Subject: Robot cell for packing trays into crates

Hello,

We pack chilled meals at several sites, and people still load the sealed trays into retail crates by hand. We can't fill those jobs any more. We want a compact packing cell with one delta robot, 25 cells a year.

The trays are 128 x 142 x 90 mm and weigh 300 g. They arrive two abreast on a 300 mm belt whose top is 910 mm above the floor. They go into 600 x 400 x 190 mm crates, eight to a layer and two layers deep, at 50 trays a minute. The robot must carry 2.5 kg of trays on top of its own gripper. Bad trays should come out separately, where someone can look at them.

One person looks after several cells. Empty crates go in and full ones come out at the same end, opposite the trays. Full crates leave at 600 mm, the height of our trolleys. Empties shouldn't be lifted over anything higher than 1.1 m, and the cell should hold at least a minute's supply of them.

The bay is 5 m long and 2.5 m wide, with 2.8 m under the pipes; doors may open into the aisles. The floor there takes 1,500 kg. We have 400 V three-phase at 16 A, and air at 6 bar. Everything is hosed down daily, so electrical parts need IP55. Guarding is to follow ISO 13857, and ISO 13855 wherever safety depends on the cell stopping in time.

Our own stainless fabrication shop will build the cells two or three at a time. There is no money for moulds or press tools; a simple form is the most we'd pay for. The price has to stay under €150,000 a cell.

Regards,
Packing Operations

---

**What fifty trays a minute asks**

A layer is 8 x 0.3 = 2.4 kg, just inside the 2.5 kg rating. At 50 trays a minute a layer is due every 9.6 s and a full crate every 19.2 s. The load cases are the robot carrying a layer, a stuck crate, a hand in an opening, and the daily hose.

**Trays in at one end, crates in and out at the other**

| Choice | Taken | Turned down, and why |
|---|---|---|
| Trays per lift | Eight, a whole layer | One: each lift would have 1.2 s for a path of about 2 m with two stops in it, about 1.7 m/s on average. A whole layer has 9.6 s. |
| Crate route | Two lanes side by side, with a push across at the back | One straight lane: the empties would enter at the tray end, so the person walks round a 4 m machine. |
| Empties lane | Rollers falling 5.5° | A second driven belt: one more motor, inverter and drum against the price. |
| Corner posts | Folded 5 mm angle | Closed 120 mm box of the same gauge: about twice the steel, and no way in to the nuts. |

The tray conveyor is 312 mm wide and each lane 646 mm, together 1,604 mm. They fit a 2,000 mm frame. Empties queue on the sloping lane. A pneumatic pusher moves each one onto the lower belt, about 65 mm below. Two clamps press it against a datum strip under the robot. Trays that the head leaves run on to a reject belt, which has a side table beside it.

**Hanging the robot under a 2.2 m roof**

The robot's axis is 380 mm from the tray belt's centre and 136 mm from the crate's. With 330 mm arms and 850 mm rods, the shoulders work from 29° above level to 61° below it. Their range is 32° above to 96.5° below. The shoulders sit at 2,030 mm, so an elbow at the top of its range rises through the clear roof; three small domes cover those places.

Moving mass, estimated: platform 1.1, telescopic shaft 1.8, head 4.9, rods 1.6 and trays 2.5, together 11.9 kg.

| Axis | Needs | Has |
|---|---|---|
| Each shoulder | 11.9 x 9.81 x 0.33 = 39 N m, if one arm held everything | 115 N m rated, 300 peak; brake 3.8 x 38.5 = 146 N m |
| Head rotation, 90° in 1 s | 7.4 kg x (0.2 m)² x 6.3 rad/s² = 1.9 N m | 6 N m rated |
| Telescopic shaft | 620 to 1,022 mm between its joints, so 402 mm | 419 mm in the inner spline, 319 mm in reserve |
| Crate belt | 3 full crates x 6.4 kg x 9.81 x 0.5 friction = 94 N | 10 N m / 0.025 m = 400 N |
| Pusher | about 8 N to slide a 1.6 kg crate | 250 N rated, 290 peak |

The shoulder drives are generous for this pace: at 1 g of acceleration one arm would need 2 x 39 = 78 N m. A safety stop takes their torque off, so the brakes alone stop the arms.

At peak torque the 40 x 3 mm arm tube sees 300 x 220/330 = 200 N m where it leaves its hub. Over 3,003 mm³ that is 67 MPa, about a quarter of the aluminium's yield.

The robot, about 100 kg, hangs on three M16 bolts from a bridge of 90 x 50 x 4 mm box. All of it on the middle of one 1,232 mm beam would bend that beam 0.18 mm.

**A head that lifts a whole layer**

Sixteen 40 mm bellows cups hold eight trays, two cups on each film lid. At half a bar of vacuum a cup pulls about 60 N, against 1.5 N of tray. Each cup has its own ejector, so one leaking lid doesn't drop its neighbours. At lid height the first layer has 12 mm to the crate's wall at each end, which is why the crate is clamped against a datum. Two layers take 4 + 2 x 90 = 184 mm of its 190 mm height.

**Openings that a hand can enter**

- **Full crates' exit:** a 300 mm light curtain, muted to the crate's height by two photocells.
- **Tray outlet:** a 140 mm curtain, 340 mm from the trays at the pick but only about 280 mm as the head turns. At 2 m/s of hand speed that leaves 0.14 s for the robot to stop. The rotation motor has no brake, so with its torque off the head turns on; it needs one.
- **Empties' inlet:** the queue always stands here, so a curtain without muting would never be clear. A fixed tunnel puts the mouth 853 mm from the nearest moving stop. Its rollers are 50 mm thick and 100 mm apart, so a hand would fit up between them, at the front panel only about 350 mm from that stop. A 2 mm sheet floor, welded to the lane's feet, closes them off from the mouth to just inside the panel. It falls with the lane, so hose water runs off its lower end.
- **Trays' inlet:** covers over the belt put the mouth about 1.25 m from the head. The hood's back wall, about 0.98 m from the head as it turns, comes down to 118 mm above the belt, which leaves 28 mm over a tray.
- **Sides:** two doors with magnetic locks.

**What each family is made of**

| Pieces | Material | Process, and what it asks |
|---|---|---|
| Posts, fascias, panels, lane sides, covers | Stainless 304, 2 to 5 mm | Laser and press brake; open sections, one inside radius for each gauge |
| Bridge, spine, legs | Stainless 304 box | Sawn; bolted joints get rivet nuts or tapped plates |
| Mount pads, lifting eyes, foot plates | Stainless 304, 8 and 20 mm | Laser-cut flat |
| Robot cover, pod ends | Stainless 304 | Spun over a simple form; round shapes |
| Gearbox brackets, arm hubs, platform | Aluminium 6061-T6 | Milled, anodised |
| Arm tubes, elbows, cup stems | Aluminium 6061-T6 | Sawn or turned, anodised |
| Ball studs | Stainless 420 | Turned, hardened, polished |
| Head manifolds | Acetal | Milled, with drilled galleries |
| Windows and roof | Polycarbonate, 6 mm | Routed; oversize holes for expansion |
| Elbow domes | Polycarbonate | Vacuum-formed; draft and round corners |

At 25 cells a year, cutting and folding need no tools of their own. The domes and the spun pieces get simple forms. Servos, gearboxes, ball splines, carbon rods, gearmotors, cylinders, rollers, belts, light curtains and all electronics are bought.

**Keeping cables out of the wash and the swing**

The cabinet hangs on the back wall. Cables from the conveyors and sensors enter it through one sealed gland plate. The robot's motor cables run through a hose into the robot's cover and, for the three arms, down into sealed motor pods. Conveyor cables lie in a tray under the belts. Air for the head follows one arm and one rod, with a free loop at the elbow and another at the platform. The cabinet's fan and outlet filter sit under hose-proof cowls.

**Building it, and getting back in**

1. Press studs and nuts into the loose sheets, then weld posts and skirts, and screw on the panels.
2. Bolt in the cross beams and lower in the lanes and belts.
3. Fit the roof frame, then lift the robot to its pads.
4. Fit the telescopic shaft, platform, rods and head.
5. Add the cabinet, clear roof, operator box and doors.

For service, the motor pods slide off under the bridge. The drums of the tray belts draw out sideways once their gearmotors and bearings are off. Springs hold the rods on their balls.

**Check against the brief**

| Target | Verdict |
|---|---|
| 50 trays a minute | To be tested. Two lifts of 4.2 s, 2 x 1.2 s to rise out of the crate and about 6 s for the crate change make 16.8 s, against 19.2 s |
| 2.5 kg of trays | Met by the drives, as above |
| Tray belt at 910 mm, full crates at 600 mm | Met: 883 + 25 + 2 = 910 and 534 + 66 = 600 |
| Crates in and out at one end; bad trays apart | Met for the crates. Not shown for bad trays: one valve feeds all 16 cups, so the head can't leave one tray of a layer. How it picks round a bad one, and at what pace, has to be worked out |
| Empties lifted to 1.1 m at most | Met: the low wall's edge is at 912 mm |
| A minute of empties | Met: five crates, 96 s |
| One person for several cells | Not shown: the exit lane holds three full crates, 3 x 19.2 = 58 s. The buyer has to say how long the person is away |
| 5 x 2.5 x 2.8 m | Met: 4,255 x 2,200 x 2,440 mm |
| 1,500 kg | 950 kg estimated; to be weighed |
| 400 V, 16 A | Met: 5,000 W / (1.73 x 400 V x 0.65 power factor) = 11 A |
| Air at 6 bar | Met: cylinders, valves and ejectors are chosen for it |
| IP55 | To be tested |
| ISO 13855 | To be tested: stopping times at every curtain. The crate stop's pad is only 265 mm behind the one at the crates' exit, which leaves 0.13 s |
| ISO 13857 | Missed at the empties' inlet, 220 mm high: the 850 mm distance covers openings up to 120 mm. The tunnel's mouth needs a light curtain, muted only while a crate stands in it and leaves 220 - 190 = 30 mm open above. Which sensors tell a crate from an arm has to be worked out, and so has the way in for their cables, as all 32 grommets of the gland plate are taken. Missed too under the skirts and door sills: they end 170 to 175 mm above the floor, because over 180 mm a body can pass, but an arm still fits under them, and its reach has to be worked out. Met at the trays' inlet: 118 mm at its lowest, and 1,283 - 299 = 984 mm from the turning head. All need a risk assessment |
| No moulds or press tools | Met |
| €150,000 | Not costed: bought parts and shop hours have to be added up before release. The gravity lane, folded sheet and bought drives serve it |

Weak spots:

- A leaving crate passes the reject drum's shaft by 11.5 mm and the front panel by 10.5 mm, so it relies on the clamps having centred it. If crates drift in a trial, the lane needs guide strips.
- Part of the roof, beside the bridge, stays open. The nearest elbow is 625 - 65 = 560 mm from the guard's edge; over a 2.2 m guard ISO 13857 asks 400 mm.
- The conveyors have no brakes. The tray belt and the crate belt reach out past their curtains, so a hand can meet them before they stop. Their run-on is measured in the stopping tests, and any belt that can trap a hand as it runs on needs a gearmotor with a brake.
- Light crates on a 5.5° slope, and their drop onto the belt, need a trial.

The model that follows doesn't have the curtain at the tunnel's mouth or the brake on the head's rotation yet. I can't release it for building until it has, and until an arm's reach under the skirts and sills, the way to pick round a bad tray and the cost are worked out. No cell may go to work until the robot and every cylinder stop in time, and no belt can trap a hand as it runs on.

design.py (build123d, millimetres) builds the pieces and their assembly, and ends with product, the parts list, where each made piece names the folder of its shop programs. Its other words: bodies: what moves as one, the first standing still; joins: how the copies of a body hold; joints: a tree, each at 0 in the pose drawn; stops: copies that meet at the end of a range; loops: pins that close a linkage; couples: gears, screws, belts and cables; springs: their two ends; cables: drawn only; order: each copy with the way it comes from, and how far; show: about six seconds of the product at work; yearly: how many are made in a year; spec: the ratings, loads, sizes and flows of such a product; drives: what moves each axis; tools: tool points with their payload. Part 1 of 8:

FILE: design.py
"""Delta robot crate packing cell: x across the front, y from the crate end to the infeed, z up."""

import math

from build123d import *


# Sheet gauges and standard fasteners
SHEET, PLATE = 2, 3
BEND_R = {2: 2, 3: 4, 4: 5, 5: 8}  # inside radius for each gauge
PITCH = {3: 0.5, 4: 0.7, 5: 0.8, 6: 1, 8: 1.25, 10: 1.5, 12: 1.75, 16: 2, 20: 2.5, 40: 1.5}
CLEAR = {3: 3.4, 4: 4.5, 5: 5.5, 6: 6.6, 8: 9, 10: 11, 12: 14, 16: 18}
FLATS = {5: 8, 6: 10, 8: 13, 10: 16, 12: 18, 16: 24, 20: 30, 40: 46}
THREAD_DEPTH = {4: 8, 5: 10, 8: 16}  # of blind holes
LEAD_IN, RELIEF, RELIEF_D = 0.5, 3, {8: 6.2, 10: 8}  # chamfers, and the grooves that threads run out in
PIN_D, DOWEL_D, DOWEL_DEPTH = 4, 6, 11
CLINCH_HOLE, RIVET_NUT_HOLE = {3: 4.2, 6: 8.8, 12: 17}, {6: 9, 8: 11}

# Enclosure
WIDTH, DEPTH, ROOF = 2000, 1250, 2200
HALF_W, HALF_D = WIDTH / 2, DEPTH / 2

# Delta linkage
ROBOT_X, SHOULDER_Z = -330, 2030
ARM_ANGLES = (0, 120, 240)
SHOULDER_R, UPPER_ARM, ROD_LENGTH, PLATFORM_R, ROD_GAP = 207.5, 330, 850, 70, 100
SHOULDER_POSE, SHOULDER_RANGE = -20, (-32, 96.5)  # downward from level
SHOULDER_RATIO, ROTATION_RATIO = 38.5, 20
ELBOW_OUT = UPPER_ARM * math.cos(math.radians(SHOULDER_POSE))
ELBOW_UP = -UPPER_ARM * math.sin(math.radians(SHOULDER_POSE))
ROD_LEAN = math.degrees(math.asin((SHOULDER_R + ELBOW_OUT - PLATFORM_R) / ROD_LENGTH))
PLATFORM_Z = SHOULDER_Z + ELBOW_UP - ROD_LENGTH * math.cos(math.radians(ROD_LEAN))

# Robot base and cover; heights from the shoulder axes
BASE_UNDER, BASE_T, BASE_D = 75, 20, 550
BASE_TOP = BASE_UNDER + BASE_T
MOUNT_CIRCLE, MOUNT_ANGLE = 680, 60
GASKET_T, COVER_T, COVER_R, COVER_WALL, COVER_HEIGHT, COVER_FLAT = 2, 1.5, 250, 68, 78, 70
COVER_KNUCKLE, COVER_FOOT, COVER_CIRCLE = 12, 5, 528
PIPE_D, PIPE_Z, PIPE_START, PIPE_LENGTH = 40, 31, 246, 56
BUFFER_R, SLEEVE_D, SLEEVE_OFFSET = 262, 28, 100
CAP_D, CAP_LENGTH = 114.3, 62

# Shoulder drive; stations along the shoulder axis from the arm's middle plane
OUTPUT_FACE, OUTPUT_D, OUTPUT_CIRCLE = 22, 63, 50  # ISO 9409-1-50-7-M6
BRACKET_FACE, BRACKET_T, BRACKET_R = 31, 24, 75
BRACKET_BACK = BRACKET_FACE + BRACKET_T
BRACKET_SCREWS, BRACKET_THREAD, BRACKET_DOWELS = (-58, -10, 10), 17.5, (-45, 24)
GEAR_PILOT, GEAR_CIRCLE, GEAR_FLANGE_T, MOTOR_FACE = 90, 109, 7, 138
MOTOR_SIZE, MOTOR_CIRCLE, MOTOR_FLANGE_T, STATOR_LENGTH, BRAKE_LENGTH, ENCODER_LENGTH = 80, 90, 8, 98, 36, 28
PLUG_OFFSET, PLUG_HEIGHT = 10, 50
INPUT_HUB_D, TURN_HUB_D, CLAMP_INSET, CLAMP_SETBACK, CLAMP_SEAT = 37, 30, 5.2, 7, 2.8
POD_D, POD_LENGTH, POD_RING_T, POD_CIRCLE, POD_DOME = 130, 250, 6, 142, 26
POD_PORT = SLEEVE_OFFSET - BRACKET_BACK - POD_RING_T
SEAL_CORD, GROOVE_WIDTH, GROOVE_DEPTH = 2, 2.7, 1.5

# Upper arm and rods
HUB_R, HUB_HALF, HUB_NOSE, HUB_WEB, HUB_POCKET, HUB_SOCKET = 38, 25, 110, 12, 64, 70
HUB_BLOCK, HUB_COLLAR_D, ARM_PIN_AT = 72, 47, 58
ARM_D, ARM_WALL, ELBOW_REACH, ELBOW_TIP, ELBOW_SPIGOT, GLUE_GAP = 40, 3, 40, 56, 35, 0.1
ELBOW_NOSE_D, ELBOW_BORE, ELBOW_BORE_DEPTH = 28, 24, 40
ARM_TUBE_LENGTH = UPPER_ARM - ELBOW_REACH - HUB_NOSE + HUB_SOCKET
BALL_D, STUD_NECK, STUD_REACH, STUD_THREAD, STUD_FLATS, BAR_D, HEX_BAR = 16, 7, 26, 14, 18, 16, 14
BAR_LENGTH, BAR_FIT = ROD_GAP - 2 * STUD_REACH, BAR_D + 0.05
ROD_D, ROD_BORE, SOCKET_R, SOCKET_NECK, SOCKET_SPIGOT, SOCKET_FLAT, CENTRE_HOLE = 16, 12, 15, 100, 50, 22, 3
LINER_D, LINER_BAND, SOCKET_RIM, LINER_LIP = 19, 2.5, 1, 1.8  # rim and lip reach past the ball's centre
SPRING_AT, SPRING_OFFSET, SPRING_D, SPRING_WIRE = 90, 14, 10, 1.6
SPRING_PIN_D, SPRING_PIN_HALF, SPRING_GROOVE_D, SPRING_GROOVE = 5, 18, 3.4, 2
SPRING_PIN_FIT = SPRING_PIN_D + 0.03
AIR_TUBE, VALVE_LEAD, TIE_T, ARM_TIES, ROD_TIES = 8, 3, 1, (150, 180), (230, 425, 620)
ELBOW_LOOP, VALVE_LOOP = 75, 80  # tube and lead hang free round the elbow's axis, and beyond the vacuum valve

# Rotation axis
TURN_PILOT, TURN_CIRCLE, TURN_FLANGE_T, TURN_GEAR_LENGTH = 50, 78, 8, 58
TURN_MOTOR_SIZE, TURN_MOTOR_CIRCLE, TURN_STATOR_LENGTH = 60, 70, 58
UPPER_CARDAN, LOWER_CARDAN = 37, 52  # above the shoulders, and above the platform's balls
YOKE_LENGTH, YOKE_HUB, YOKE_D, YOKE_BORE, YOKE_PIN = 42, 20, 28, 12, 32

# Telescopic shaft: a ball spline that runs into a hollow one, which runs into the tube
# The inner one makes the packing stroke; the outer is a reserve for the ends of the arms' range, and stays where it is pushed
SPLINE_D, SPLINE_LENGTH, BUSH_D, BUSH_LENGTH = 12, 454, 21, 35
HOLLOW_D, HOLLOW_BORE, HOLLOW_LENGTH, HOLLOW_SEAT, OUTER_BUSH_D, OUTER_BUSH_LENGTH = 20, 14, 420, 24, 32, 60
SHAFT_TUBE_D, SHAFT_TUBE_LENGTH, BUSH_HOUSING_D, WIPER_W = 35, 410, 25, 7
STOP_WASHER_D, CIRCLIP_AT, CIRCLIP_T, CIRCLIP_GROOVE_D = 13.6, 3, 1.2, 19
SPLINE_KEY, SPLINE_KEY_LENGTH, INNER_SPLINE_OUT = 4, 16, 27

# Platform; heights from the ball centres
LOBE_HALF, PLATFORM_FLATS, PLATFORM_UNDER, PLATFORM_MOUTH, CAP_CIRCLE = 10, 66, 32, 36, 52
LOBE_WINDOW_D, LOBE_WINDOW_R = 24, 50
BEARING_BORE, BEARING_D, BEARING_W, AIR_RING_W = 20, 42, 12, 14  # 6004
BEARING_FLOOR = LOBE_HALF - 2 * BEARING_W - AIR_RING_W
AIR_PORT_Z, AIR_PORT_ANGLE, AIRWAY = BEARING_FLOOR + BEARING_W + AIR_RING_W / 2, 60, 7
AIR_SEAL_AT, AIR_GROOVE_D, AIR_GROOVE_W, AIR_HOLE = 4.3, 23.4, 2.5, 3.5
AIR_OUTER_GROOVE_D, AIR_PORT_D, AIR_PORT_THREAD, VACUUM_VALVE_D, VACUUM_VALVE_LENGTH = 38.8, 4.5, 7, 20, 46
FLANGE_DROP, FLANGE_D, FLANGE_T, FLANGE_CIRCLE, REGISTER_D, REGISTER_DEPTH = 59, 40, 10, 31.5, 20, 4  # ISO 9409-1-31.5-4-M5
FLANGE_DOWEL_D, AIRWAY_DEPTH = 5, FLANGE_DROP + AIR_PORT_Z + 3

# Vacuum head; heights down from the tool flange
PACK_PITCH_X, PACK_PITCH_Y, CUP_PITCH, PACK_HEIGHT = 132, 146, 74, 90
ARCH_D, ARCH_DROP, ARCH_BEND, HEAD_DROP, HEAD_PAD_T, HEAD_SCREW, HEAD_GRIP = 30, 60, 68, 133, 8, 26, 42
HEAD_HUB_D, HEAD_NECK_D, HEAD_PAD_SIZE = 98, 60, (70, 38)
ARCH_WALL, ARCH_SEAT, ARCH_SOCKET_D, PAD_SOCKET, PAD_SOCKET_D = 3, 34, 30.5, 4, 31.5
HEAD_COUNTERBORE, HEAD_DOWEL_HOLE, HEAD_DOWEL_DEPTH = 9, 5.1, 7
HEAD_TUBE, FITTING_THREAD, DISTRIBUTOR_H, GALLERY_D, GALLERY_Z, GALLERY_THREAD = 6, 6, 26, 8.5, -12, 10
MANIFOLD_W, MANIFOLD_H, MANIFOLD_FLOOR, EJECTOR_D, EJECTOR_DEPTH, EJECTOR_THREAD = 30, 32, 4, 14, 27.5, 12.5
STEM_THREAD, STEM_LENGTH, STEM_BARB, STEM_BORE, STEM_HOLE, CUP_D, CUP_HEIGHT, CUP_NECK = 15, 40, 10, 5, 10.5, 40, 43, 6

POST_T, POST_W, POST_UNDER, GUSSET_W, GUSSET_FOOT = 5, 120, 185, 295, 1880
INNER_W, INNER_D = HALF_W - POST_T, HALF_D - POST_T  # to the posts' inner faces
CHANNEL_T, FASCIA_H, FASCIA_FLANGE, FASCIA_BOLT_Z, FASCIA_BOLTS = 4, 144, 55, 2124, (60, 160, 260)
FASCIA_UNDER = ROOF - FASCIA_H
NAME_PLATE_W, GUSSET_HOLE = 620, (150, 2032)
FOOT_INSET, FOOT_PLATE, FOOT_PLATE_T = 45, 85, 20
BEAM_UNDER, BEAM_TOP, BEAM_WEB, BEAM_FLANGE, LANE_BOLT_Y = 426, 534, 602, 88, 540
BEAM_BOLT_INSET, BEAM_BOLT_Z, PANEL_SCREW_INSET = 60, (450, 510), 82
SKIRT_HALF, SKIRT_Z, SILL, SILL_HALF, SILL_Z = 905, (175, 433), (30, 50), 530, 195  # under 180 from the floor, so that no body passes
PANEL_HALF, PANEL_UNDER, FRONT_PANEL_TOP, REAR_PANEL_TOP = 935, 436, 1020, 850
RAIL_HALF, RAIL_Z, RAIL_H, RAIL_W, RAIL_FLANGE = 960, 1090, 50, 30, 45
BAY_HALF, RAIL_UNDER = HALF_W - POST_W, RAIL_Z - RAIL_H / 2
MULLION_X, MULLION_W = -325, 120
PANE_T, PANE_HALF, PANE_Z, PANE_STUD_X, PANE_STUD_Z = 6, 925, (1120, 2050), 902, (1200, 1520, 1840)
FRONT_PANE_UNDER, GLAZING_X, GLAZING_Z = 1076, range(-750, 751, 300), 1100
CLEAT_X, CLEAT, CLEAT_SCREW = (-400, 0, 400), 44, 28
INFILL_UNDER = (1060, 925, 1025)  # over the belt's tunnel, the lower lane and the upper lane
STILE, STILE_X, PUSHER_BEAM_SIZE = 30, (134, -520), (80, 40)

# Robot bridge
BRIDGE_X, BRIDGE_TIE_Y, BRIDGE_W, BRIDGE_H, BRIDGE_Z = (-790, 280), 533, 50, 90, 2145  # the motor pods slide off under it
STUB_W, STUB_H, STUB_SETBACK, MOUNT_PAD, MOUNT_PAD_REACH, MOUNT_PAD_T = 80, 40, 28, 60, 90, 20
EYE_Y, EYE_T = ((25, 230), (-115,)), 8  # on the left and the right beam
EYE_FOOT = (-30, 45)

# Clear roof on the bridge, under the fascias' top edge; each elbow rises into a dome at the top of its swing
ROOF_GAP, ROOF_SLOT, ROOF_SCREW_Y, ROOF_SCREW_X = 4, 20, (-450, -175, 175, 450), (-425, -85)
DOME_R, DOME_SIZE, DOME_H, DOME_FLANGE, DOME_SCREW = 470, (150, 190), 40, (90, 125), (32, 113)
DOME_WALL, DOME_DRAFT, DOME_CORNER, DOME_KNUCKLE = 2, 5, 25, 6

# Guard doors
DOOR_HALF, DOOR_UNDER, DOOR_HEIGHT, DOOR_CORNER, DOOR_T = 497, 226, 1820, 170, 25
WINDOW_HALF, WINDOW_Z, WINDOW_CORNER, WINDOW_LAP = 360, (1126, 1895), 90, 40
VENT_ROWS, VENT_Z, VENT_RISE, VENT_LENGTH, VENT_PITCH, VENT_WIDTH = 20, 290, 32, 126, 144, 15
HINGE_GAP, HINGE_STANDOFF, HINGE_HALF, DOOR_HINGE_Z = 4, 7, 40, (480, 1700)
HINGE_PIN_D, HINGE_THREAD = 8, 11
HANDLE_Y, HANDLE_Z, HANDLE_SCREW, LOCK_Y, LOCK_STUD = 440, 1150, 45, 530, 62

# Control cabinet
CABINET_X, CABINET_Z, CABINET_SIZE, CABINET_GAP = 290, 1448, (1320, 1200, 194), 5
BOX_RIM, BOX_SEAL, SEAL_SQUEEZE, BOX_DOOR_T, BOX_DOOR_GAP, PANEL_HOLE, GLAND_HOLE = 25, 10, 3, 18, 6, 22.3, 16.3
CABINET_BOLT, CABINET_HINGE, CABINET_LATCH, HOSE_Z = (615, 460), 440, (50, 380), 1990
BAY_X, MOUNTING_PLATE, MOUNTING_T, MOUNTING_BOLT, MOUNTING_GAP, SPACER_D = 330, (270, 500), 5, (245, 475), 16, 16
DRIVE_ROW, CONTROL_ROW, TERMINAL_ROW, DIN_HALF, DRIVE_FOOT = 320, 0, -300, 250, 115
DRIVE_STATIONS, PLUG_RISE = range(180, -181, -90), 12
ENTRY_X, ENTRY_OUT, ENTRY_PITCH, ENTRY_ROW, ISOLATOR_AT = 363, 100, 22, 16, (150, 110)
CABINET_EARTH, DOOR_EARTH, FRAME_EARTH = (480, -550), (250, 0), (95, 760)
FAN_SIZE, FAN_RISE, FAN_D, FAN_DEPTH, COWL_DEPTH = (260, 260), 440, 200, 95, 60  # for the usual 224 cut-out
RESISTOR_AT, RESISTOR_SIZE, RESISTOR_STUD, RESISTOR_GLAND_X = (-20, 100), (240, 90, 80), 135, 170  # on the cabinet's top
BEACON_AT, BEACON_D, BEACON_STEM, BEACON_TIER = (-622, 90), 52, 218, 40
AIR_UNIT_AT, AIR_UNIT_SCREW = (-315, 105), 25

# Operator box on its arm
BOX_X, BOX_Y, BOX_Z, BOX_SIZE = -840, -762, 1517, (410, 310, 134)
BOX_HINGE, BOX_LATCH, GRIP_SCREW, GRIP_OUT = 105, -155, 65, 102
SCREEN_SIZE, SCREEN_UP, BUTTON_ROW, BUTTON_X = (250, 172), 26, -105, (-160, -105, -48, 8, 64)
SWING_D, SWING_Y, SWING_Z, SWING_KNEE = 48.3, -840, 2208, 70
COUPLING_SIZE, COUPLING_H, COUPLING_SCREW, COUPLING_BORE = (170, 76), 28, 65, 40
SWING_BRACKET_UNDER, SWING_BRACKET_REACH = 2060, 95
SWING_STUD_Z, SWING_CABLE_Z, SWING_CABLE_WAY = (2078, 2165), 2215, 23

# Product belts
BELT_X, BELT_W, BELT_HALF, BELT_T, BELT_AXIS, ROLLER_D = -710, 300, 153, 2, 883, 50
BELT_UNDER, BELT_GUIDE_TOP, BELT_FRAME_Y, SIDE_FLANGE = 760, 945, (-725, 2150), 36
PICK_DRUM_Y, PICK_IDLER_Y, INFEED_DRUM_Y, INFEED_IDLER_Y = -690, 1585, 1650, 2110
PICK_RETURN = (585, -ROLLER_D - BELT_T)  # carries the return run over the rear filler
REJECT_FRAME_Y, REJECT_UNDER, REJECT_TOP, REJECT_SLOT = (-1850, -728), 680, 908, (-1020, -955)
REJECT_TAIL, REJECT_NOSE, REJECT_RETURN, REJECT_DRUM = (-750, 0), (-1780, 0), (-1670, -138), (-825, -108)  # y, and z from the belt's axis
SPINE_X, SPINE, SPINE_Y, STAND_Y, STAND_SCREW, STAND_SETBACK = -790, 60, (-595, 1400), (-555, 555, 1420), 133, 22
OUTRIGGER, OUTRIGGER_BOLT = 130, 105  # from the spine's side
TRAY_X, TRAY_HALF, TRAY_H, TRAY_Y = -690, 62, 30, (-595, 660)
TUNNEL_Y, TUNNEL_TOP, TUNNEL_UNDER, TUNNEL_SCREW_Y, COVER_SCREW_Z = (628, 950), 1056, 845, (880, 930), 878
HOOD_Y, HOOD_TOP, HOOD_JOG, HOOD_JOG_Z, HOOD_SCREW_Y = (955, 1285), (2005, 1695), 126, (1060, 1320), (1000, 1240)
HOOD_SCREEN_SIZE, HOOD_SCREEN_Z, CAMERA_AT = (315, 230), 1465, (-600, 1080, 1700)
HOOD_EDGE_HOLES = (1040, 1605)
HATCH_HALF, HATCH_RISE, HATCH_LAP, HATCH_Z = 135, 155, 28, 1510
INLET_LENGTH, INLET_Z, INLET_SLOT_Z, INLET_SCREW_Y, INLET_SCREW_Z = 240, (1000, 1185), (1092, 1136), (30, 210), 1015
GUIDE_Y, GUIDE_Z, GUIDE_TABS, GUIDE_TAB_HALF = (1290, 2145), (948, 1030), (1380, 1940), 30

# Drums and their drives
JOURNAL_D, KEY_W, KEY_LENGTH, KEY_DEPTH, STUB_PLUG, DRUM_GAP = 20, 6, 50, 3.5, 35, 2  # DIN 6885 key
BEARING_STUD, BEARING_FLANGE_T, BEARING_REACH, GEARMOTOR_GAP, GEARCASE_W = 45, 11, 33, 42, 90  # size 204 flange bearings
DRUM_BORE = 45  # bored at both ends, so that the stubs are pressed in true before they are welded
CROWN, CROWN_TAPER = 0.4, 100  # drums and idlers fall away toward both ends, which centres the belts
TORQUE_PIN, TORQUE_PIN_D, TORQUE_PIN_LENGTH, TORQUE_BUSH_D, TORQUE_BUSH_W = (-48, -68), 16, 45, 26, 12
TENSION_BLOCK, TENSION_REACH, TAKE_UP, JACK_LENGTH, JACK_HEIGHT, END_THREAD = 20, 44, (-24, 8), 60, 8, 14

# Side table and legs
TABLE_X, TABLE_Y, TABLE_TOP, TABLE_CORNER = -1130, (-1885, -893), 720, 70
LEG, LEG_X, LEG_Y, LEG_UNDER, LEG_PLUG_T, BRACE, BRACE_Z = 40, (-1070, -590), (-1678, -920), 135, 20, 30, 285

# Crate lanes; heights from the underside of their side plates
LANE_HALF, LANE_LOW, LANE_HIGH, ROLLER_AXIS, SPINDLE_D = 320, 84, 316, 41, 11
RUNNER_W, RUNNER_H, LANE_LEG, LANE_LEG_Y, LANE_LEG_UNDER = 30, 50, 50, -1437, 92
TIE_SCREW, TIE_SLEEVE_D, TIE_PLATE_T = (19, 10), 8, 8
LOWER_X, LOWER_Y, CRATE_DRUM_Y, CRATE_IDLER_Y, CRATE_BELT_W = -225, (-2105, 605), -1520, 560, 630  # the belt covers its drum
LOWER_ROLLERS, STOP_BAR, STOP_BAR_D, RUNNER_END = range(-2075, -1590, 80), (-2092, 76), 16, -632
NIP_STRIP_Y, NIP_STRIP_SIZE, NIP_BEVEL, DRUM_SHIFT, ROLLER_RAIL_TOP = -1557.5, (35, 6), 5, 6, 57
UPPER_X, UPPER_START, UPPER_SLOPE, UPPER_LENGTH = 478, (-2028, 828), 5.5, 2610
UPPER_ROLLERS, UPPER_STEP, UPPER_RUNNER = range(28, 2530, 100), 500, (-20, 1390)
LOWER_RAIL_SCREWS, UPPER_RAIL_SCREWS, RAIL_SCREW_Z = (-2050, -1620), (480, 800, 1105, 1880, 2480), 28
BEARER, BEARER_HALF, LANE_POST_Y = 40, 595, (-540, 20)
LOWER_SILL_Y, UPPER_SILL_Y, END_STOP_Y = 168, 2190, 2584  # where a crate crosses from lane to lane
LANE_COVER_Z, LANE_COVER_Y, LANE_COVER_SCREW_Y = 952, (-945, -630), (-900, -780)
# The empty crates queue through a fixed tunnel: its mouth is 220 high, and over 850 from the stops, the pusher and the robot
CRATE_TUNNEL_Y, CRATE_TUNNEL_LIP, CRATE_TUNNEL_SCREW_Y = (915, 2135), 30, (975, 1525, 2075)
LANE_FLOOR_END = 1430  # just inside the front panel
LANE_EDGE = LANE_HALF + PLATE - RUNNER_W / 2
LANE_BOLT_X = (SPINE_X, *[x + side * (LANE_EDGE - 6) for x in (LOWER_X, UPPER_X) for side in (-1, 1)], SPINE_X - SPINE / 2 - OUTRIGGER_BOLT)

# Crates and their handling
CRATE_SIZE, CRATE_BASE, CRATE_WALL, CRATE_RIM, CRATE_DRAFT = (600, 400, 190), (540, 350), 4, 22, 5
CRATE_HAND_HOLE, CRATE_RIM_SLOT = (150, 16), (290, 7)
FULL_CRATE_Y, STATION_Y = (-1905, -1495), -60
STROKE, SHELF_Y, SHELF_Z, SHELF_W, CLAMP_Y, CLAMP_X, STOP_Y, STOP_X = 50, (-340, 90), 621, 145, (-150, 30), -569, -289, -536
PAD_SIZE, PAD_SCREW, PAD_GRIP, PAD_COUNTERBORE = (96, 30, 25), 25, 12, 11
CYLINDER_SIZE, CYLINDER_PLATE, LANE_STOP_Y, LANE_STOP_Z = (93, 42, 88), 16, (2178, 1783), 14
PUSHER_X, PUSHER_Z, PUSHER_STROKE, PUSHER_SCREWS, CARRIAGE_HALF, CARRIAGE_FACE = 836, 725, 750, range(-740, 0, 240), 50, 52
PADDLE_T, PADDLE_SCREW, PADDLE_REACH, CARRIAGE_THREAD = 8, 38, 320, 9.5
# A full crate leaves between the reject drum's bearing and the front panel; the pusher and the datum centre it on that gap
DATUM_W, DATUM_H, DATUM_HALF, DATUM_SCREW, DATUM_Z = 32, 15, 200, 120, 76
VALVE_Y, WAND_AT, SENSOR_SCREW = 330, (-1680, 868), 12
LANE_END_SENSOR_Z, SENSOR_T, LENS_D = 790, 11, 12

# Light curtains across the full crates' exit and the packs' outlet, in line with the front stile
CURTAIN_Y, CURTAIN_W, CURTAIN_T, BEAM_SLOT = PLATE + STILE / 2 - INNER_D, 28, 13, 10
CURTAIN_Z, CURTAIN_LENGTH, CURTAIN_SCREW, CURTAIN_SCREW_Z = 621, 300, 7, (160, 240)
OUTLET_Z, OUTLET_LENGTH, OUTLET_SCREW = 923, 140, (10.5, 30)
CRATE_MUTING_Y, PACK_MUTING_Y = (-310, -565), (-450, -530)


# ---------------------------------------------------------------- features
# Each adds to, or cuts from, the part being built. Sketches along X are in (y, z), along Y in (x, z), along Z in (x, y).
CUT = Mode.SUBTRACT
UP, DOWN, RIGHT, LEFT, BACK, FRONT = (0, 0, 1), (0, 0, -1), (1, 0, 0), (-1, 0, 0), (0, 1, 0), (0, -1, 0)
SIDES = (-1, 1)
CENTRE = [(0, 0)]
ON_BASE = (Align.CENTER, Align.CENTER, Align.MIN)


def level(axis, at):
    return {"X": Plane.YZ.offset(at), "Y": Plane.XZ.offset(-at), "Z": Plane.XY.offset(at)}[axis]


def polar(radius, angle):
    return radius * math.cos(math.radians(angle)), radius * math.sin(math.radians(angle))


def ring_of(count, diameter, start=0):
    return [polar(diameter / 2, start + k * 360 / count) for k in range(count)]


def corners(u, v):
    return [(-u, -v), (u, -v), (u, v), (-u, v)]


def rect(u0, u1, v0, v1, radius=0):
    return [(u0, v0, radius), (u1, v0, radius), (u1, v1, radius), (u0, v1, radius)]


def at_level(points, z):
    return [(x, y, z) for x, y in points]


def swung(points, angle):
    c, s = polar(1, angle)
    return [(u * c - v * s, u * s + v * c, *rest) for u, v, *rest in points]


def outline(points):
    """A closed sketch through points (u, v) or (u, v, corner radius)."""
    with BuildSketch(mode=Mode.PRIVATE) as sketch:
        Polygon(*[p[:2] for p in points], align=None)
        for radius in sorted({p[2] for p in points if len(p) > 2 and p[2]}):
            spots = [p[:2] for p in points if p[2:] == (radius,)]
            fillet([v for v in sketch.vertices() if any(math.dist((v.X, v.Y), s) < 1e-4 for s in spots)], radius)
    return sketch.sketch


def push(sketch, axis, start, end, mode=Mode.ADD):
    way = {"X": RIGHT, "Y": BACK, "Z": UP}[axis]
    extrude(level(axis, min(start, end)) * sketch, abs(end - start), dir=way, mode=mode)


def pad(axis, start, end, points, mode=Mode.ADD):
    push(outline(points), axis, start, end, mode)


def block(x, y, z, radius=0, mode=Mode.ADD):
    pad("Z", *z, rect(*sorted(x), *sorted(y), radius), mode)


def boss(axis, start, end, diameter, centres=CENTRE, mode=Mode.ADD):
    with BuildSketch(mode=Mode.PRIVATE) as sketch:
        with Locations(*centres):
            Circle(diameter / 2)
    push(sketch.sketch, axis, start, end, mode)


def holes(axis, start, end, diameter, centres=CENTRE):
    boss(axis, start, end, diameter, centres, CUT)


def slots(axis, start, end, width, runs):
    """Slots along the sketch's first axis; runs are (from, to, height)."""
    with BuildSketch(mode=Mode.PRIVATE) as sketch:
        for length in sorted({b - a for a, b, _ in runs}):
            with Locations(*[((a + b) / 2, v) for a, b, v in runs if b - a == length]):
                SlotOverall(length, width)
    push(sketch.sketch, axis, start, end, CUT)


def hexagon(start, end, flats, mode=Mode.ADD):
    pad("Z", start, end, ring_of(6, flats / math.cos(math.pi / 6)), mode)


def turned(points, mode=Mode.ADD):
    """Revolves a half section of (radius, z) points about z."""
    revolve(Plane.XZ * outline(points), Axis.Z, mode=mode)


def drilled(mouths, way, diameter, depth):
    """Blind holes that end in the drill's point."""
    r = diameter / 2
    half = Plane.XZ * outline([(0, 0), (r, 0), (r, depth), (0, depth + 0.6 * r)])
    for mouth in mouths:
        revolve(Plane(mouth, z_dir=way) * half, Axis(mouth, way), mode=CUT)


def tapped(mouths, way, size, depth):
    """Blind threads, drilled three pitches deeper than they are tapped."""
    drilled(mouths, way, size - PITCH[size], depth + 3 * PITCH[size])
    with Locations(*[Plane(mouth, z_dir=way) for mouth in mouths]):
        Cylinder(size / 2, depth, align=ON_BASE, mode=CUT)


def fold_section(path, gauge):
    """The section of a folded sheet: one face follows path, and the metal lies on its left."""
    spots = [Vector(*p) for p in path]
    ways = [(b - a).normalized() for a, b in zip(spots, spots[1:])]
    near, far = [], []
    for spot, before, after in zip(spots, ways[:1] + ways, ways + ways[-1:]):
        turn = before.cross(after).Z
        other = spot + Vector(UP).cross(before + after) * (gauge / (1 + before.dot(after)))
        radii = (BEND_R[gauge] + gauge, BEND_R[gauge])[:: 1 if turn > 0 else -1] if abs(turn) > 1e-6 else (0, 0)
        near.append((spot.X, spot.Y, radii[0]))
        far.append((other.X, other.Y, radii[1]))
    return outline(near + far[::-1])


def folded(axis, start, end, gauge, path):
    push(fold_section(path, gauge), axis, start, end)


def tray(points, height, plain=()):
    """A sheet on z = 0 inside an anticlockwise outline, with a flange standing up on each edge but the plain ones."""
    radius, gap = BEND_R[SHEET], 0.25  # the corners are drawn as folded, before they are welded shut
    spots = [Vector(*p) for p in points]
    ways = [(b - a).normalized() for a, b in zip(spots, spots[1:] + spots[:1])]
    inset = [0 if k in plain else radius + SHEET for k in range(len(spots))]
    floor, reach, relief = [], [], []
    for k, spot in enumerate(spots):
        sine = ways[k - 1].cross(ways[k]).Z
        floor.append(spot + (ways[k] * inset[k - 1] - ways[k - 1] * inset[k]) / sine)
        reach.append(radius * sine / (1 + ways[k - 1].dot(ways[k])) - gap if inset[k] and inset[k - 1] else 0)
        relief.append(2 * gap if sine < 0.9 else 0)  # room for the beam in a narrow notch
    pad("Z", 0, SHEET, [(p.X, p.Y) for p in floor])
    for k, way in enumerate(ways):
        if k not in plain:
            following = (k + 1) % len(spots)
            length = (floor[following] - floor[k]).length
            plane = Plane(floor[k], x_dir=Vector(UP).cross(way), z_dir=way)
            bend = fold_section([(-inset[k], height), (-inset[k], 0), (SHEET, 0)], SHEET)
            wall = outline(rect(-inset[k], -radius, inset[k], height))
            extrude(plane.offset(relief[k]) * bend, length - relief[k] - relief[following], dir=way)
            extrude(plane.offset(-reach[k]) * wall, length + reach[k] + reach[following], dir=way)


def bent_rod(path, bend_radius, diameter, mode=Mode.ADD):
    with BuildLine(mode=Mode.PRIVATE) as line:
        FilletPolyline(*path, radius=bend_radius)
    with BuildSketch(Plane(path[0], z_dir=Vector(path[1]) - Vector(path[0])), mode=Mode.PRIVATE) as section:
        Circle(diameter / 2)
    sweep(section.sketch, line.wire(), mode=mode)


# ---------------------------------------------------------------- stock sections and standard parts
def make_tube(outside, inside, length):
    with BuildPart() as tube:
        with BuildSketch():
            Circle(outside / 2)
            Circle(inside / 2, mode=CUT)
        extrude(amount=length)
    return tube.part


def make_box_section(width, height, wall, length):
    with BuildPart() as tube:
        with BuildSketch():
            RectangleRounded(width, height, 2 * wall)
            RectangleRounded(width - 2 * wall, height - 2 * wall, wall, mode=CUT)
        extrude(amount=length)
    return tube.part


def make_disc(diameter, thickness):
    with BuildPart() as disc:
        boss("Z", 0, thickness, diameter)
    return disc.part


def shank(size, length):
    return [(0, -length), (size / 2 - LEAD_IN, -length), (size / 2, LEAD_IN - length), (size / 2, 0)]


def make_cap_screw(size, length):  # ISO 4762
    head, key = {3: (5.5, 2.5), 4: (7, 3), 5: (8.5, 4), 6: (10, 5), 8: (13, 6)}[size]
    with BuildPart() as screw:
        turned([*shank(size, length), (head / 2, 0), (head / 2, size), (0, size)])
        hexagon(0.45 * size, size, key, CUT)
    return screw.part


def make_button_screw(size, length):  # ISO 7380
    head, key = {4: (7.6, 2.5), 5: (9.5, 3), 6: (10.5, 4), 8: (14, 5)}[size]
    height = 0.55 * size
    with BuildPart() as screw:
        turned([*shank(size, length), (head / 2, 0), (head / 2, 0.3 * height), (0.3 * head, height), (0, height)])
        hexagon(0.4 * height, height, key, CUT)
    return screw.part


def make_bolt(size, length):  # ISO 4017
    with BuildPart() as bolt:
        turned([*shank(size, length), (0, 0)])
        hexagon(0, {5: 3.5, 6: 4, 8: 5.3, 10: 6.4, 16: 10}[size], FLATS[size])
    return bolt.part


def make_nut(size, height):  # ISO 4032 and ISO 4035
    with BuildPart() as nut:
        hexagon(0, height, FLATS[size])
        holes("Z", 0, height, size)
    return nut.part


def make_dowel(size, length):  # ISO 2338
    with BuildPart() as pin:
        boss("Z", 0, length, size)
        chamfer(pin.edges().filter_by(GeomType.CIRCLE), size / 10)
    return pin.part


def make_set_screw(size, length):  # ISO 4026
    with BuildPart() as screw:
        turned([*shank(size, length), (0, 0)])
        hexagon(-length / 2, 0, size / 2, CUT)
    return screw.part


def make_o_ring(bore, cord):
    with BuildPart() as ring:
        Torus((bore + cord) / 2, cord / 2)
    return ring.part


# ---------------------------------------------------------------- robot base
MOUNTS = ring_of(3, MOUNT_CIRCLE, MOUNT_ANGLE)
COVER_SCREWS = ring_of(12, COVER_CIRCLE, 15)
GEAR_SCREWS, POD_SCREWS, MOTOR_SCREWS = ring_of(8, GEAR_CIRCLE, 22.5), ring_of(6, POD_CIRCLE), ring_of(4, MOTOR_CIRCLE, 45)
HUB_DOWEL, *HUB_SCREWS = ring_of(8, OUTPUT_CIRCLE)
TURN_SCREWS, TURN_MOTOR_SCREWS = ring_of(4, TURN_CIRCLE), ring_of(4, TURN_MOTOR_CIRCLE, 45)
FLANGE_SCREWS, FLANGE_DOWEL = ring_of(4, FLANGE_CIRCLE), polar(FLANGE_CIRCLE / 2, 45)
CAP_SCREWS = ring_of(3, CAP_CIRCLE)
SHOULDER_CLAMP = (INPUT_HUB_D / 2 - CLAMP_INSET, MOTOR_FACE - BRACKET_BACK - 4.8 - CLAMP_SETBACK)
TURN_CLAMP = (TURN_HUB_D / 2 - CLAMP_INSET, TURN_GEAR_LENGTH - 4 - CLAMP_SETBACK)


def at_each_arm(points):
    return [p for angle in ARM_ANGLES for p in swung(points, angle)]


def over_brackets(stations):
    return at_each_arm([(SHOULDER_R + x, BRACKET_FACE + BRACKET_T / 2) for x in stations])


def make_robot_base():
    lug = [(BASE_D / 2 - 40, -110), (MOUNT_CIRCLE / 2 + 50, 0, 28), (BASE_D / 2 - 40, 110)]
    with BuildPart() as plate:
        boss("Z", 0, BASE_T, BASE_D)
        for angle in ARM_ANGLES:
            pad("Z", 0, BASE_T, swung(lug, angle + MOUNT_ANGLE))
        holes("Z", 0, BASE_T, 16, MOUNTS)
        holes("Z", 0, BASE_T, TURN_PILOT + 0.3)
        holes("Z", 0, BASE_T, SLEEVE_D, at_each_arm([(SHOULDER_R, SLEEVE_OFFSET)]))
        holes("Z", 0, BASE_T, CLEAR[8], over_brackets(BRACKET_SCREWS))
        drilled(at_level(over_brackets(BRACKET_DOWELS), 0), UP, DOWEL_D, DOWEL_DEPTH)
        tapped(at_level(COVER_SCREWS + TURN_SCREWS, BASE_T), DOWN, 5, THREAD_DEPTH[5])
        tapped(at_each_arm([(BUFFER_R, 0, 0)]), UP, 5, THREAD_DEPTH[5])
    return plate.part


def make_cover_gasket():
    with BuildPart() as gasket:
        boss("Z", 0, GASKET_T, BASE_D)
        holes("Z", 0, GASKET_T, 2 * COVER_R)
        holes("Z", 0, GASKET_T, CLEAR[6], COVER_SCREWS)
    return gasket.part


def make_robot_cover():  # spun, drawn as it lies on the mandrel: crown on z = 0
    t, eave = COVER_T, COVER_HEIGHT - COVER_WALL
    inside = [(COVER_FLAT, 0), (COVER_R, eave, COVER_KNUCKLE), (COVER_R, COVER_HEIGHT, COVER_FOOT), (BASE_D / 2, COVER_HEIGHT)]
    outside = [(BASE_D / 2, COVER_HEIGHT - t), (COVER_R + t, COVER_HEIGHT - t, COVER_FOOT - t)]
    outside += [(COVER_R + t, eave - t, COVER_KNUCKLE + t), (COVER_FLAT, -t)]
    with BuildPart() as cover:
        turned([(CAP_D / 2 - SHEET, 0), *inside, *outside, (CAP_D / 2 - SHEET, -t)])
        holes("Z", COVER_HEIGHT - t, COVER_HEIGHT, CLEAR[6], COVER_SCREWS)
        holes("Y", 10 - COVER_R, -BASE_D / 2, PIPE_D, [(0, COVER_HEIGHT - PIPE_Z)])
    return cover.part


def make_cable_pipe():
    return make_tube(PIPE_D, PIPE_D - 2 * SHEET, PIPE_LENGTH)


def make_motor_cap():
    return make_tube(CAP_D, CAP_D - 2 * SHEET, CAP_LENGTH)


def make_motor_cap_lid():
    return make_disc(CAP_D, SHEET)


def make_cable_sleeve():
    r, length = SLEEVE_D / 2, BASE_TOP - POD_D / 2 + 4
    with BuildPart() as sleeve:
        turned([(r - 2, -length), (r + 0.25, -length), (r + 0.25, 0), (r + 3, 0), (r + 3, 2), (r - 2, 2)])
    return sleeve.part


def make_arm_buffer():
    with BuildPart() as buffer:
        turned([*shank(5, 8), (10, 0), (10, 6, 2), (0, 6)])
    return buffer.part


# ---------------------------------------------------------------- shoulder drives
def make_diamond_pin():  # relieved along the line to the round dowel
    with BuildPart() as pin:
        add(make_dowel(DOWEL_D, 20))
        boss("Z", 1, 10, DOWEL_D + 0.02)  # p6 shank
        for side in SIDES:
            pad("Z", 10, 20, [(side * x, side * y) for x, y in ((0.5, -3), (4, -3), (4, 3), (0.5, 3), (2.2, 0))], CUT)
    return pin.part


def make_gearbox_bracket():  # -y is up in the robot
    r, bore, groove = BRACKET_R, GEAR_PILOT / 2, (POD_D + SEAL_CORD) / 2
    with BuildPart() as bracket:
        boss("Z", 0, BRACKET_T, 2 * r)
        block((-r, r), (-BASE_UNDER, 0), (0, BRACKET_T))
        holes("Z", 0, BRACKET_T, GEAR_PILOT)
        chamfer(bracket.edges().filter_by(GeomType.CIRCLE).filter_by(lambda e: abs(e.radius - bore) < 0.01), LEAD_IN)
        turned(rect(groove - GROOVE_WIDTH / 2, groove + GROOVE_WIDTH / 2, BRACKET_T - GROOVE_DEPTH, BRACKET_T), CUT)
        holes("Z", 0, BRACKET_T, CLEAR[4], POD_SCREWS)
        tapped(at_level(GEAR_SCREWS, BRACKET_T), DOWN, 5, THREAD_DEPTH[5])
        tapped([(x, -BASE_UNDER, BRACKET_T / 2) for x in BRACKET_SCREWS], BACK, 8, BRACKET_THREAD)
        drilled([(x, -BASE_UNDER, BRACKET_T / 2) for x in BRACKET_DOWELS], BACK, DOWEL_D, DOWEL_DEPTH)
    return bracket.part


def square_frame(size, start, end):
    pad("Z", start, end, rect(-size / 2, size / 2, -size / 2, size / 2, size / 8))


def motor_body(size, start, end):
    """A servo's square body, with its corners relieved for the flange screws."""
    half, flat = size / 2, size / 2 - 0.2 * size
    pad("Z", start, end, [p for a in (0, 90, 180, 270) for p in swung([(half, flat), (flat, flat), (flat, half)], a)])


def make_shoulder_gearbox():  # z = 0 on the mounting flange
    length = MOTOR_FACE - BRACKET_BACK
    with BuildPart() as case:
        boss("Z", -14, 0, GEAR_PILOT - 0.03)
        boss("Z", 0, GEAR_FLANGE_T, 118)
        boss("Z", GEAR_FLANGE_T, length - 30, 88)
        square_frame(MOTOR_SIZE, length - 30, length)
        holes("Z", -14, 36, 72)
        holes("Z", 36, length, INPUT_HUB_D + 0.1)
        holes("Z", length - 4, length, 70)
        holes("Z", 0, GEAR_FLANGE_T, CLEAR[5], GEAR_SCREWS)
        holes("Z", length - 14, length, 6, MOTOR_SCREWS)
        holes("X", 0, MOTOR_SIZE, 8, [SHOULDER_CLAMP])
    return case.part


def make_shoulder_output():  # flange and planet carrier, z = 0 on the flange's face
    with BuildPart() as output:
        boss("Z", 0, 19, OUTPUT_D - 0.03)
        chamfer(output.edges().sort_by(Axis.Z)[0], LEAD_IN)
        boss("Z", 19, 49, 49.96)
        boss("Z", 49, 68, 60)
        holes("Z", 0, 15, 6, HUB_SCREWS)
        holes("Z", 0, 8, DOWEL_D, [HUB_DOWEL])
    return output.part


def make_clamping_hub(diameter, bore, length):
    screw = [(diameter / 2 - CLAMP_INSET, length - CLAMP_SETBACK)]
    with BuildPart() as hub:
        boss("Z", 0, length, diameter)
        holes("Z", 8, length, bore)
        block((-0.75, 0.75), (0, diameter), (10, length), mode=CUT)
        holes("X", -diameter, 0, 4, screw)
        holes("X", 0, CLAMP_SEAT, CLEAR[4], screw)
        holes("X", CLAMP_SEAT, diameter, 7.1, screw)
    return hub.part


def make_stator(size, circle, screw, pilot, shaft, length):  # z = 0 on the flange
    with BuildPart() as stator:
        boss("Z", -3, 0, pilot - 0.03)
        square_frame(size, 0, MOTOR_FLANGE_T)
        motor_body(size, MOTOR_FLANGE_T, length)
        block((-PLUG_OFFSET - 9, -PLUG_OFFSET + 9), (-size / 2 - 17, -size / 2), (length - 28, length - 2), 2)  # power plug
        holes("Z", -3, length, shaft + 0.06)
        holes("Z", 12, length - 8, 0.55 * size + 1)
        holes("Z", 0, MOTOR_FLANGE_T, CLEAR[screw], ring_of(4, circle, 45))
    return stator.part


def make_rotor(size, shaft, nose, length, tail):
    with BuildPart() as rotor:
        boss("Z", -nose, length + tail, shaft)
        boss("Z", 12.2, length - 8.2, 0.55 * size)
    return rotor.part


def make_shoulder_brake():
    with BuildPart() as brake:
        motor_body(MOTOR_SIZE, 0, BRAKE_LENGTH)
        holes("Z", 0, BRAKE_LENGTH, 19.4)
    return brake.part


def make_motor_encoder(size, length):
    with BuildPart() as encoder:
        turned([(0, 0), (0.42 * size, 0), (0.42 * size, length, 4), (0, length)])
        block((PLUG_OFFSET - 7, PLUG_OFFSET + 7), (-size / 2 - 17, -size / 4), (3, length - 4), 2)  # signal plug
        holes("Z", 0, 8, 20)
    return encoder.part


def make_pod_ring():
    with BuildPart() as ring:
        boss("Z", 0, POD_RING_T, 2 * BRACKET_R)
        holes("Z", 0, POD_RING_T, POD_D - 2 * SHEET)
        holes("Z", 0, POD_RING_T, 4, POD_SCREWS)
    return ring.part


def make_pod_tube():
    with BuildPart() as tube:
        boss("Z", 0, POD_LENGTH, POD_D)
        holes("Z", 0, POD_LENGTH, POD_D - 2 * SHEET)
        holes("Y", -POD_D, 0, SLEEVE_D, [(0, POD_PORT)])
    return tube.part


POD_END_INSIDE = [(0, 0), (22, 0, 60), (POD_D / 2 - SHEET, 9, 14), (POD_D / 2 - SHEET, POD_DOME)]


def make_pod_end():  # spun, crown on z = 0
    outside = [(POD_D / 2, POD_DOME), (POD_D / 2, 7.4, 16), (22.2, -SHEET, 62), (0, -SHEET)]
    with BuildPart() as dome:
        turned(POD_END_INSIDE + outside)
    return dome.part


# ---------------------------------------------------------------- arms and rods
HUB_CHEEK, PIN_IN_ARM = math.sqrt(HUB_R**2 - HUB_HALF**2), ARM_PIN_AT - HUB_NOSE + HUB_SOCKET


def make_arm_hub():  # x along the arm, z along the shoulder axis
    with BuildPart() as hub:
        with BuildSketch(Plane.XY.offset(-HUB_HALF)) as side:
            Circle(HUB_R)
            Rectangle(HUB_BLOCK, 2 * HUB_HALF, align=(Align.MIN, Align.CENTER))
            fillet(side.vertices().filter_by(lambda v: abs(v.X - HUB_CHEEK) < 0.01), 30)
        extrude(amount=2 * HUB_HALF)
        holes("Z", OUTPUT_FACE, HUB_HALF, OUTPUT_D)
        chamfer(hub.faces().sort_by(Axis.Z)[-1].inner_wires()[0].edges(), LEAD_IN)
        holes("Z", -HUB_HALF, OUTPUT_FACE - HUB_WEB, HUB_POCKET)
        holes("Z", 0, HUB_HALF, CLEAR[6], HUB_SCREWS)
        holes("Z", 0, HUB_HALF, DOWEL_D, [HUB_DOWEL])
        boss("X", HUB_BLOCK, HUB_NOSE, HUB_COLLAR_D)
        holes("X", HUB_NOSE - HUB_SOCKET, HUB_NOSE, ARM_D + 2 * GLUE_GAP)
        holes("Z", -HUB_HALF, HUB_HALF, DOWEL_D, [(ARM_PIN_AT, 0)])
        chamfer(hub.faces().sort_by(Axis.X)[-1].inner_wires()[0].edges(), LEAD_IN)
    return hub.part


def make_hub_cap():
    r = HUB_POCKET / 2
    ribs = [p for z in (-8, -4) for p in ((r - 0.4, z), (r + 0.4, z + 3), (r - 0.4, z + 3))]
    with BuildPart() as cap:
        turned([(0, 0), (r - 3, 0), (r - 3, -8), *ribs, (r - 0.4, 0), (r + 3, 0), (r + 2, 2), (0, 2)])
    return cap.part


def make_arm_tube():
    with BuildPart() as tube:
        boss("Z", 0, ARM_TUBE_LENGTH, ARM_D)
        holes("Z", 0, ARM_TUBE_LENGTH, ARM_D - 2 * ARM_WALL)
        holes("Y", -ARM_D, ARM_D, DOWEL_D, [(0, PIN_IN_ARM)])
    return tube.part


def make_elbow():
    spigot = ARM_D / 2 - ARM_WALL - GLUE_GAP
    with BuildPart() as elbow:
        turned([(0, -ELBOW_SPIGOT), (spigot - 1, -ELBOW_SPIGOT), (spigot, 1 - ELBOW_SPIGOT), (spigot, 0), (0, 0)])
        turned([(0, 0), (ARM_D / 2, 0), (ARM_D / 2, 6), (ELBOW_NOSE_D / 2, 28), (ELBOW_NOSE_D / 2, ELBOW_TIP, 6), (0, ELBOW_TIP)])
        drilled([(0, 0, -ELBOW_SPIGOT)], UP, ELBOW_BORE, ELBOW_BORE_DEPTH)
        holes("Y", -ARM_D, ARM_D, BAR_D, [(0, ELBOW_REACH)])
    return elbow.part


def make_ball_bar(diameter=BAR_FIT):
    with BuildPart() as bar:
        boss("Z", -BAR_LENGTH / 2, BAR_LENGTH / 2, diameter)
        chamfer(bar.edges().filter_by(GeomType.CIRCLE), LEAD_IN)
        for side in SIDES:
            tapped([(0, 0, side * BAR_LENGTH / 2)], (0, 0, -side), 8, THREAD_DEPTH[8])
    return bar.part


def make_ball_stud():  # the ball's centre is the origin
    seat, tip = -STUD_REACH, -STUD_REACH - STUD_THREAD
    screw = [(0, tip), (3, tip), (4, tip + 1), (4, seat - RELIEF), (RELIEF_D[8] / 2, seat - RELIEF), (RELIEF_D[8] / 2, seat)]
    with BuildPart() as stud:
        with BuildSketch(Plane.XZ) as half:
            Circle(BALL_D / 2)
            add(outline(rect(0, BALL_D, -BALL_D, BALL_D / 2 - 1)), mode=Mode.INTERSECT)
            add(outline([*screw, (11, seat), (11, seat + 4), (STUD_NECK / 2, seat + 11, 3), (STUD_NECK / 2, 0), (0, 0)]))
            fillet(half.vertices().sort_by_distance((STUD_NECK / 2, -BALL_D / 2, 0))[0], 2.5)
        revolve(axis=Axis.Z)
        with BuildSketch(Plane.XY.offset(seat)):
            Circle(STUD_FLATS)
            RegularPolygon(STUD_FLATS / 2, 6, major_radius=False, mode=CUT)
        extrude(amount=12, mode=CUT)
    return stud.part


def make_socket_blank():  # as it leaves the lathe
    spigot, end = (ROD_BORE - GLUE_GAP) / 2, SOCKET_NECK + SOCKET_SPIGOT
    with BuildPart() as blank:
        Sphere(SOCKET_R)
        turned(
            [
                (0, 0), (ROD_D / 2, 0), (ROD_D / 2, SOCKET_NECK), (spigot, SOCKET_NECK), (spigot, end - 1), (spigot - 1, end),
                (0, end)
            ]
        )
        turned([(0, end), (0, end - CENTRE_HOLE), (CENTRE_HOLE / math.sqrt(3), end)], CUT)  # for the tailstock
    return blank.part


def make_rod_socket():  # z along the rod from the ball's centre; the cup opens toward +x
    blank = make_socket_blank()
    with BuildPart() as socket:
        add(blank)
        block((SOCKET_RIM, 2 * SOCKET_R), (-2 * SOCKET_R, 2 * SOCKET_R), (-2 * SOCKET_R, SOCKET_FLAT), mode=CUT)
        Sphere(LINER_D / 2, arc_size2=-10, rotation=(0, 90, 0), align=None, mode=CUT)
        holes("X", -LINER_BAND, SOCKET_RIM, LINER_D)
        holes("X", -2 * SOCKET_R, 0, PIN_D)  # a punch through it ejects a worn liner
        holes("Y", -ROD_D, ROD_D, SPRING_PIN_D, [(0, SPRING_AT)])
    return socket.part

def make_socket_liner():  # a thin cup, backed all over by the socket; its lip clicks over the ball
    with BuildPart() as liner:
        Sphere(LINER_D / 2, arc_size2=-10, rotation=(0, 90, 0), align=None)
        boss("X", -LINER_BAND, SOCKET_RIM, LINER_D)
        boss("X", SOCKET_RIM, LINER_LIP, BALL_D + 1.6)
        boss("X", -2.2, -1.6, LINER_D + 0.26)  # crush rib
        Sphere(BALL_D / 2 + 0.02, mode=CUT)
    return liner.part


def make_spring_pin():
    with BuildPart() as pin:
        boss("Z", -SPRING_PIN_HALF, SPRING_PIN_HALF, SPRING_PIN_FIT)
        chamfer(pin.edges().filter_by(GeomType.CIRCLE), LEAD_IN)
        for side in SIDES:
            z = side * SPRING_OFFSET
            turned(rect(SPRING_GROOVE_D / 2, SPRING_PIN_D, z - SPRING_GROOVE / 2, z + SPRING_GROOVE / 2), CUT)
    return pin.part


def make_rod_spring():  # z from pin to pin; the coils are drawn as a tube
    eye = SPRING_D - 2 * SPRING_WIRE
    first = (eye - SPRING_GROOVE_D) / 2
    eyes = [(0, first), (0, ROD_GAP - first)]
    with BuildPart() as spring:
        turned(rect(eye / 2, SPRING_D / 2, first + 3, ROD_GAP - first - 3))
        boss("Y", -SPRING_WIRE / 2, SPRING_WIRE / 2, SPRING_D - 0.2, eyes)
        holes("Y", -SPRING_WIRE, SPRING_WIRE, eye, eyes)
    return spring.part


LEAD_OFFSET = (AIR_TUBE + VALVE_LEAD) / 2 + TIE_T  # the valve's lead runs outside the air tube


def beside(diameter):
    """Where the air tube lies along a round link."""
    return -(diameter + AIR_TUBE) / 2 - TIE_T


def make_tube_tie(diameter):
    with BuildPart() as tie:
        for wall, mode in ((TIE_T + 0.2, Mode.ADD), (-0.1, CUT)):
            boss("Z", -2.5, 2.5, diameter + 2 * wall, mode=mode)
            boss("Z", -2.5, 2.5, AIR_TUBE + 2 * wall, [(beside(diameter), 0)], mode)
            boss("Z", -2.5, 2.5, VALVE_LEAD + 2 * wall, [(beside(diameter) - LEAD_OFFSET, 0)], mode)
    return tie.part


# ---------------------------------------------------------------- rotation axis and platform
def make_rotation_gearbox():
    with BuildPart() as case:
        boss("Z", -5, 0, TURN_PILOT)
        boss("Z", 0, TURN_FLANGE_T, 90)
        boss("Z", TURN_FLANGE_T, TURN_GEAR_LENGTH - 20, TURN_MOTOR_SIZE - 2)
        square_frame(TURN_MOTOR_SIZE, TURN_GEAR_LENGTH - 20, TURN_GEAR_LENGTH)
        holes("Z", -5, 5, YOKE_BORE + 0.06)
        holes("Z", 5, 26, 41)
        holes("Z", 26, TURN_GEAR_LENGTH, TURN_HUB_D + 0.1)
        holes("X", 0, TURN_MOTOR_SIZE, 8, [TURN_CLAMP])
        holes("Z", TURN_GEAR_LENGTH - 4, TURN_GEAR_LENGTH, 50)
        holes("Z", 0, TURN_FLANGE_T, CLEAR[5], TURN_SCREWS)
        holes("Z", TURN_GEAR_LENGTH - 10, TURN_GEAR_LENGTH, 4, TURN_MOTOR_SCREWS)
    return case.part


def make_rotation_output():
    centre = UPPER_CARDAN - BASE_TOP
    with BuildPart() as output:
        boss("Z", centre + YOKE_LENGTH - YOKE_HUB + 1, 6, YOKE_BORE - 0.02)
        boss("Z", 5.2, 25.8, 40)
        holes("Y", -YOKE_D, YOKE_D, PIN_D, [(0, centre + YOKE_PIN)])
    return output.part


def make_cardan_yoke():  # the joint's centre is the origin
    root = YOKE_HUB - YOKE_LENGTH
    with BuildPart() as yoke:
        boss("Z", -YOKE_LENGTH, root, YOKE_D - 2 * GLUE_GAP)
        pad("X", -16, 16, [(-5, root), (5, root), (5, 5, 4.5), (-5, 5, 4.5)])
        block((-12, 12), (-6, 6), (root + 3, 6), mode=CUT)
        holes("Z", -YOKE_LENGTH, root, YOKE_BORE)
        holes("X", -16, 16, 6)
        holes("Y", -YOKE_D, YOKE_D, PIN_D, [(0, -YOKE_PIN)])
    return yoke.part


def make_cardan_cross():
    with BuildPart() as cross:
        Box(10, 10, 10)
        for axis in "XY":
            boss(axis, -11.95, 11.95, 8)
            boss(axis, -16, 16, 5.95)
    return cross.part


PIN_IN_HUB = YOKE_LENGTH - YOKE_PIN
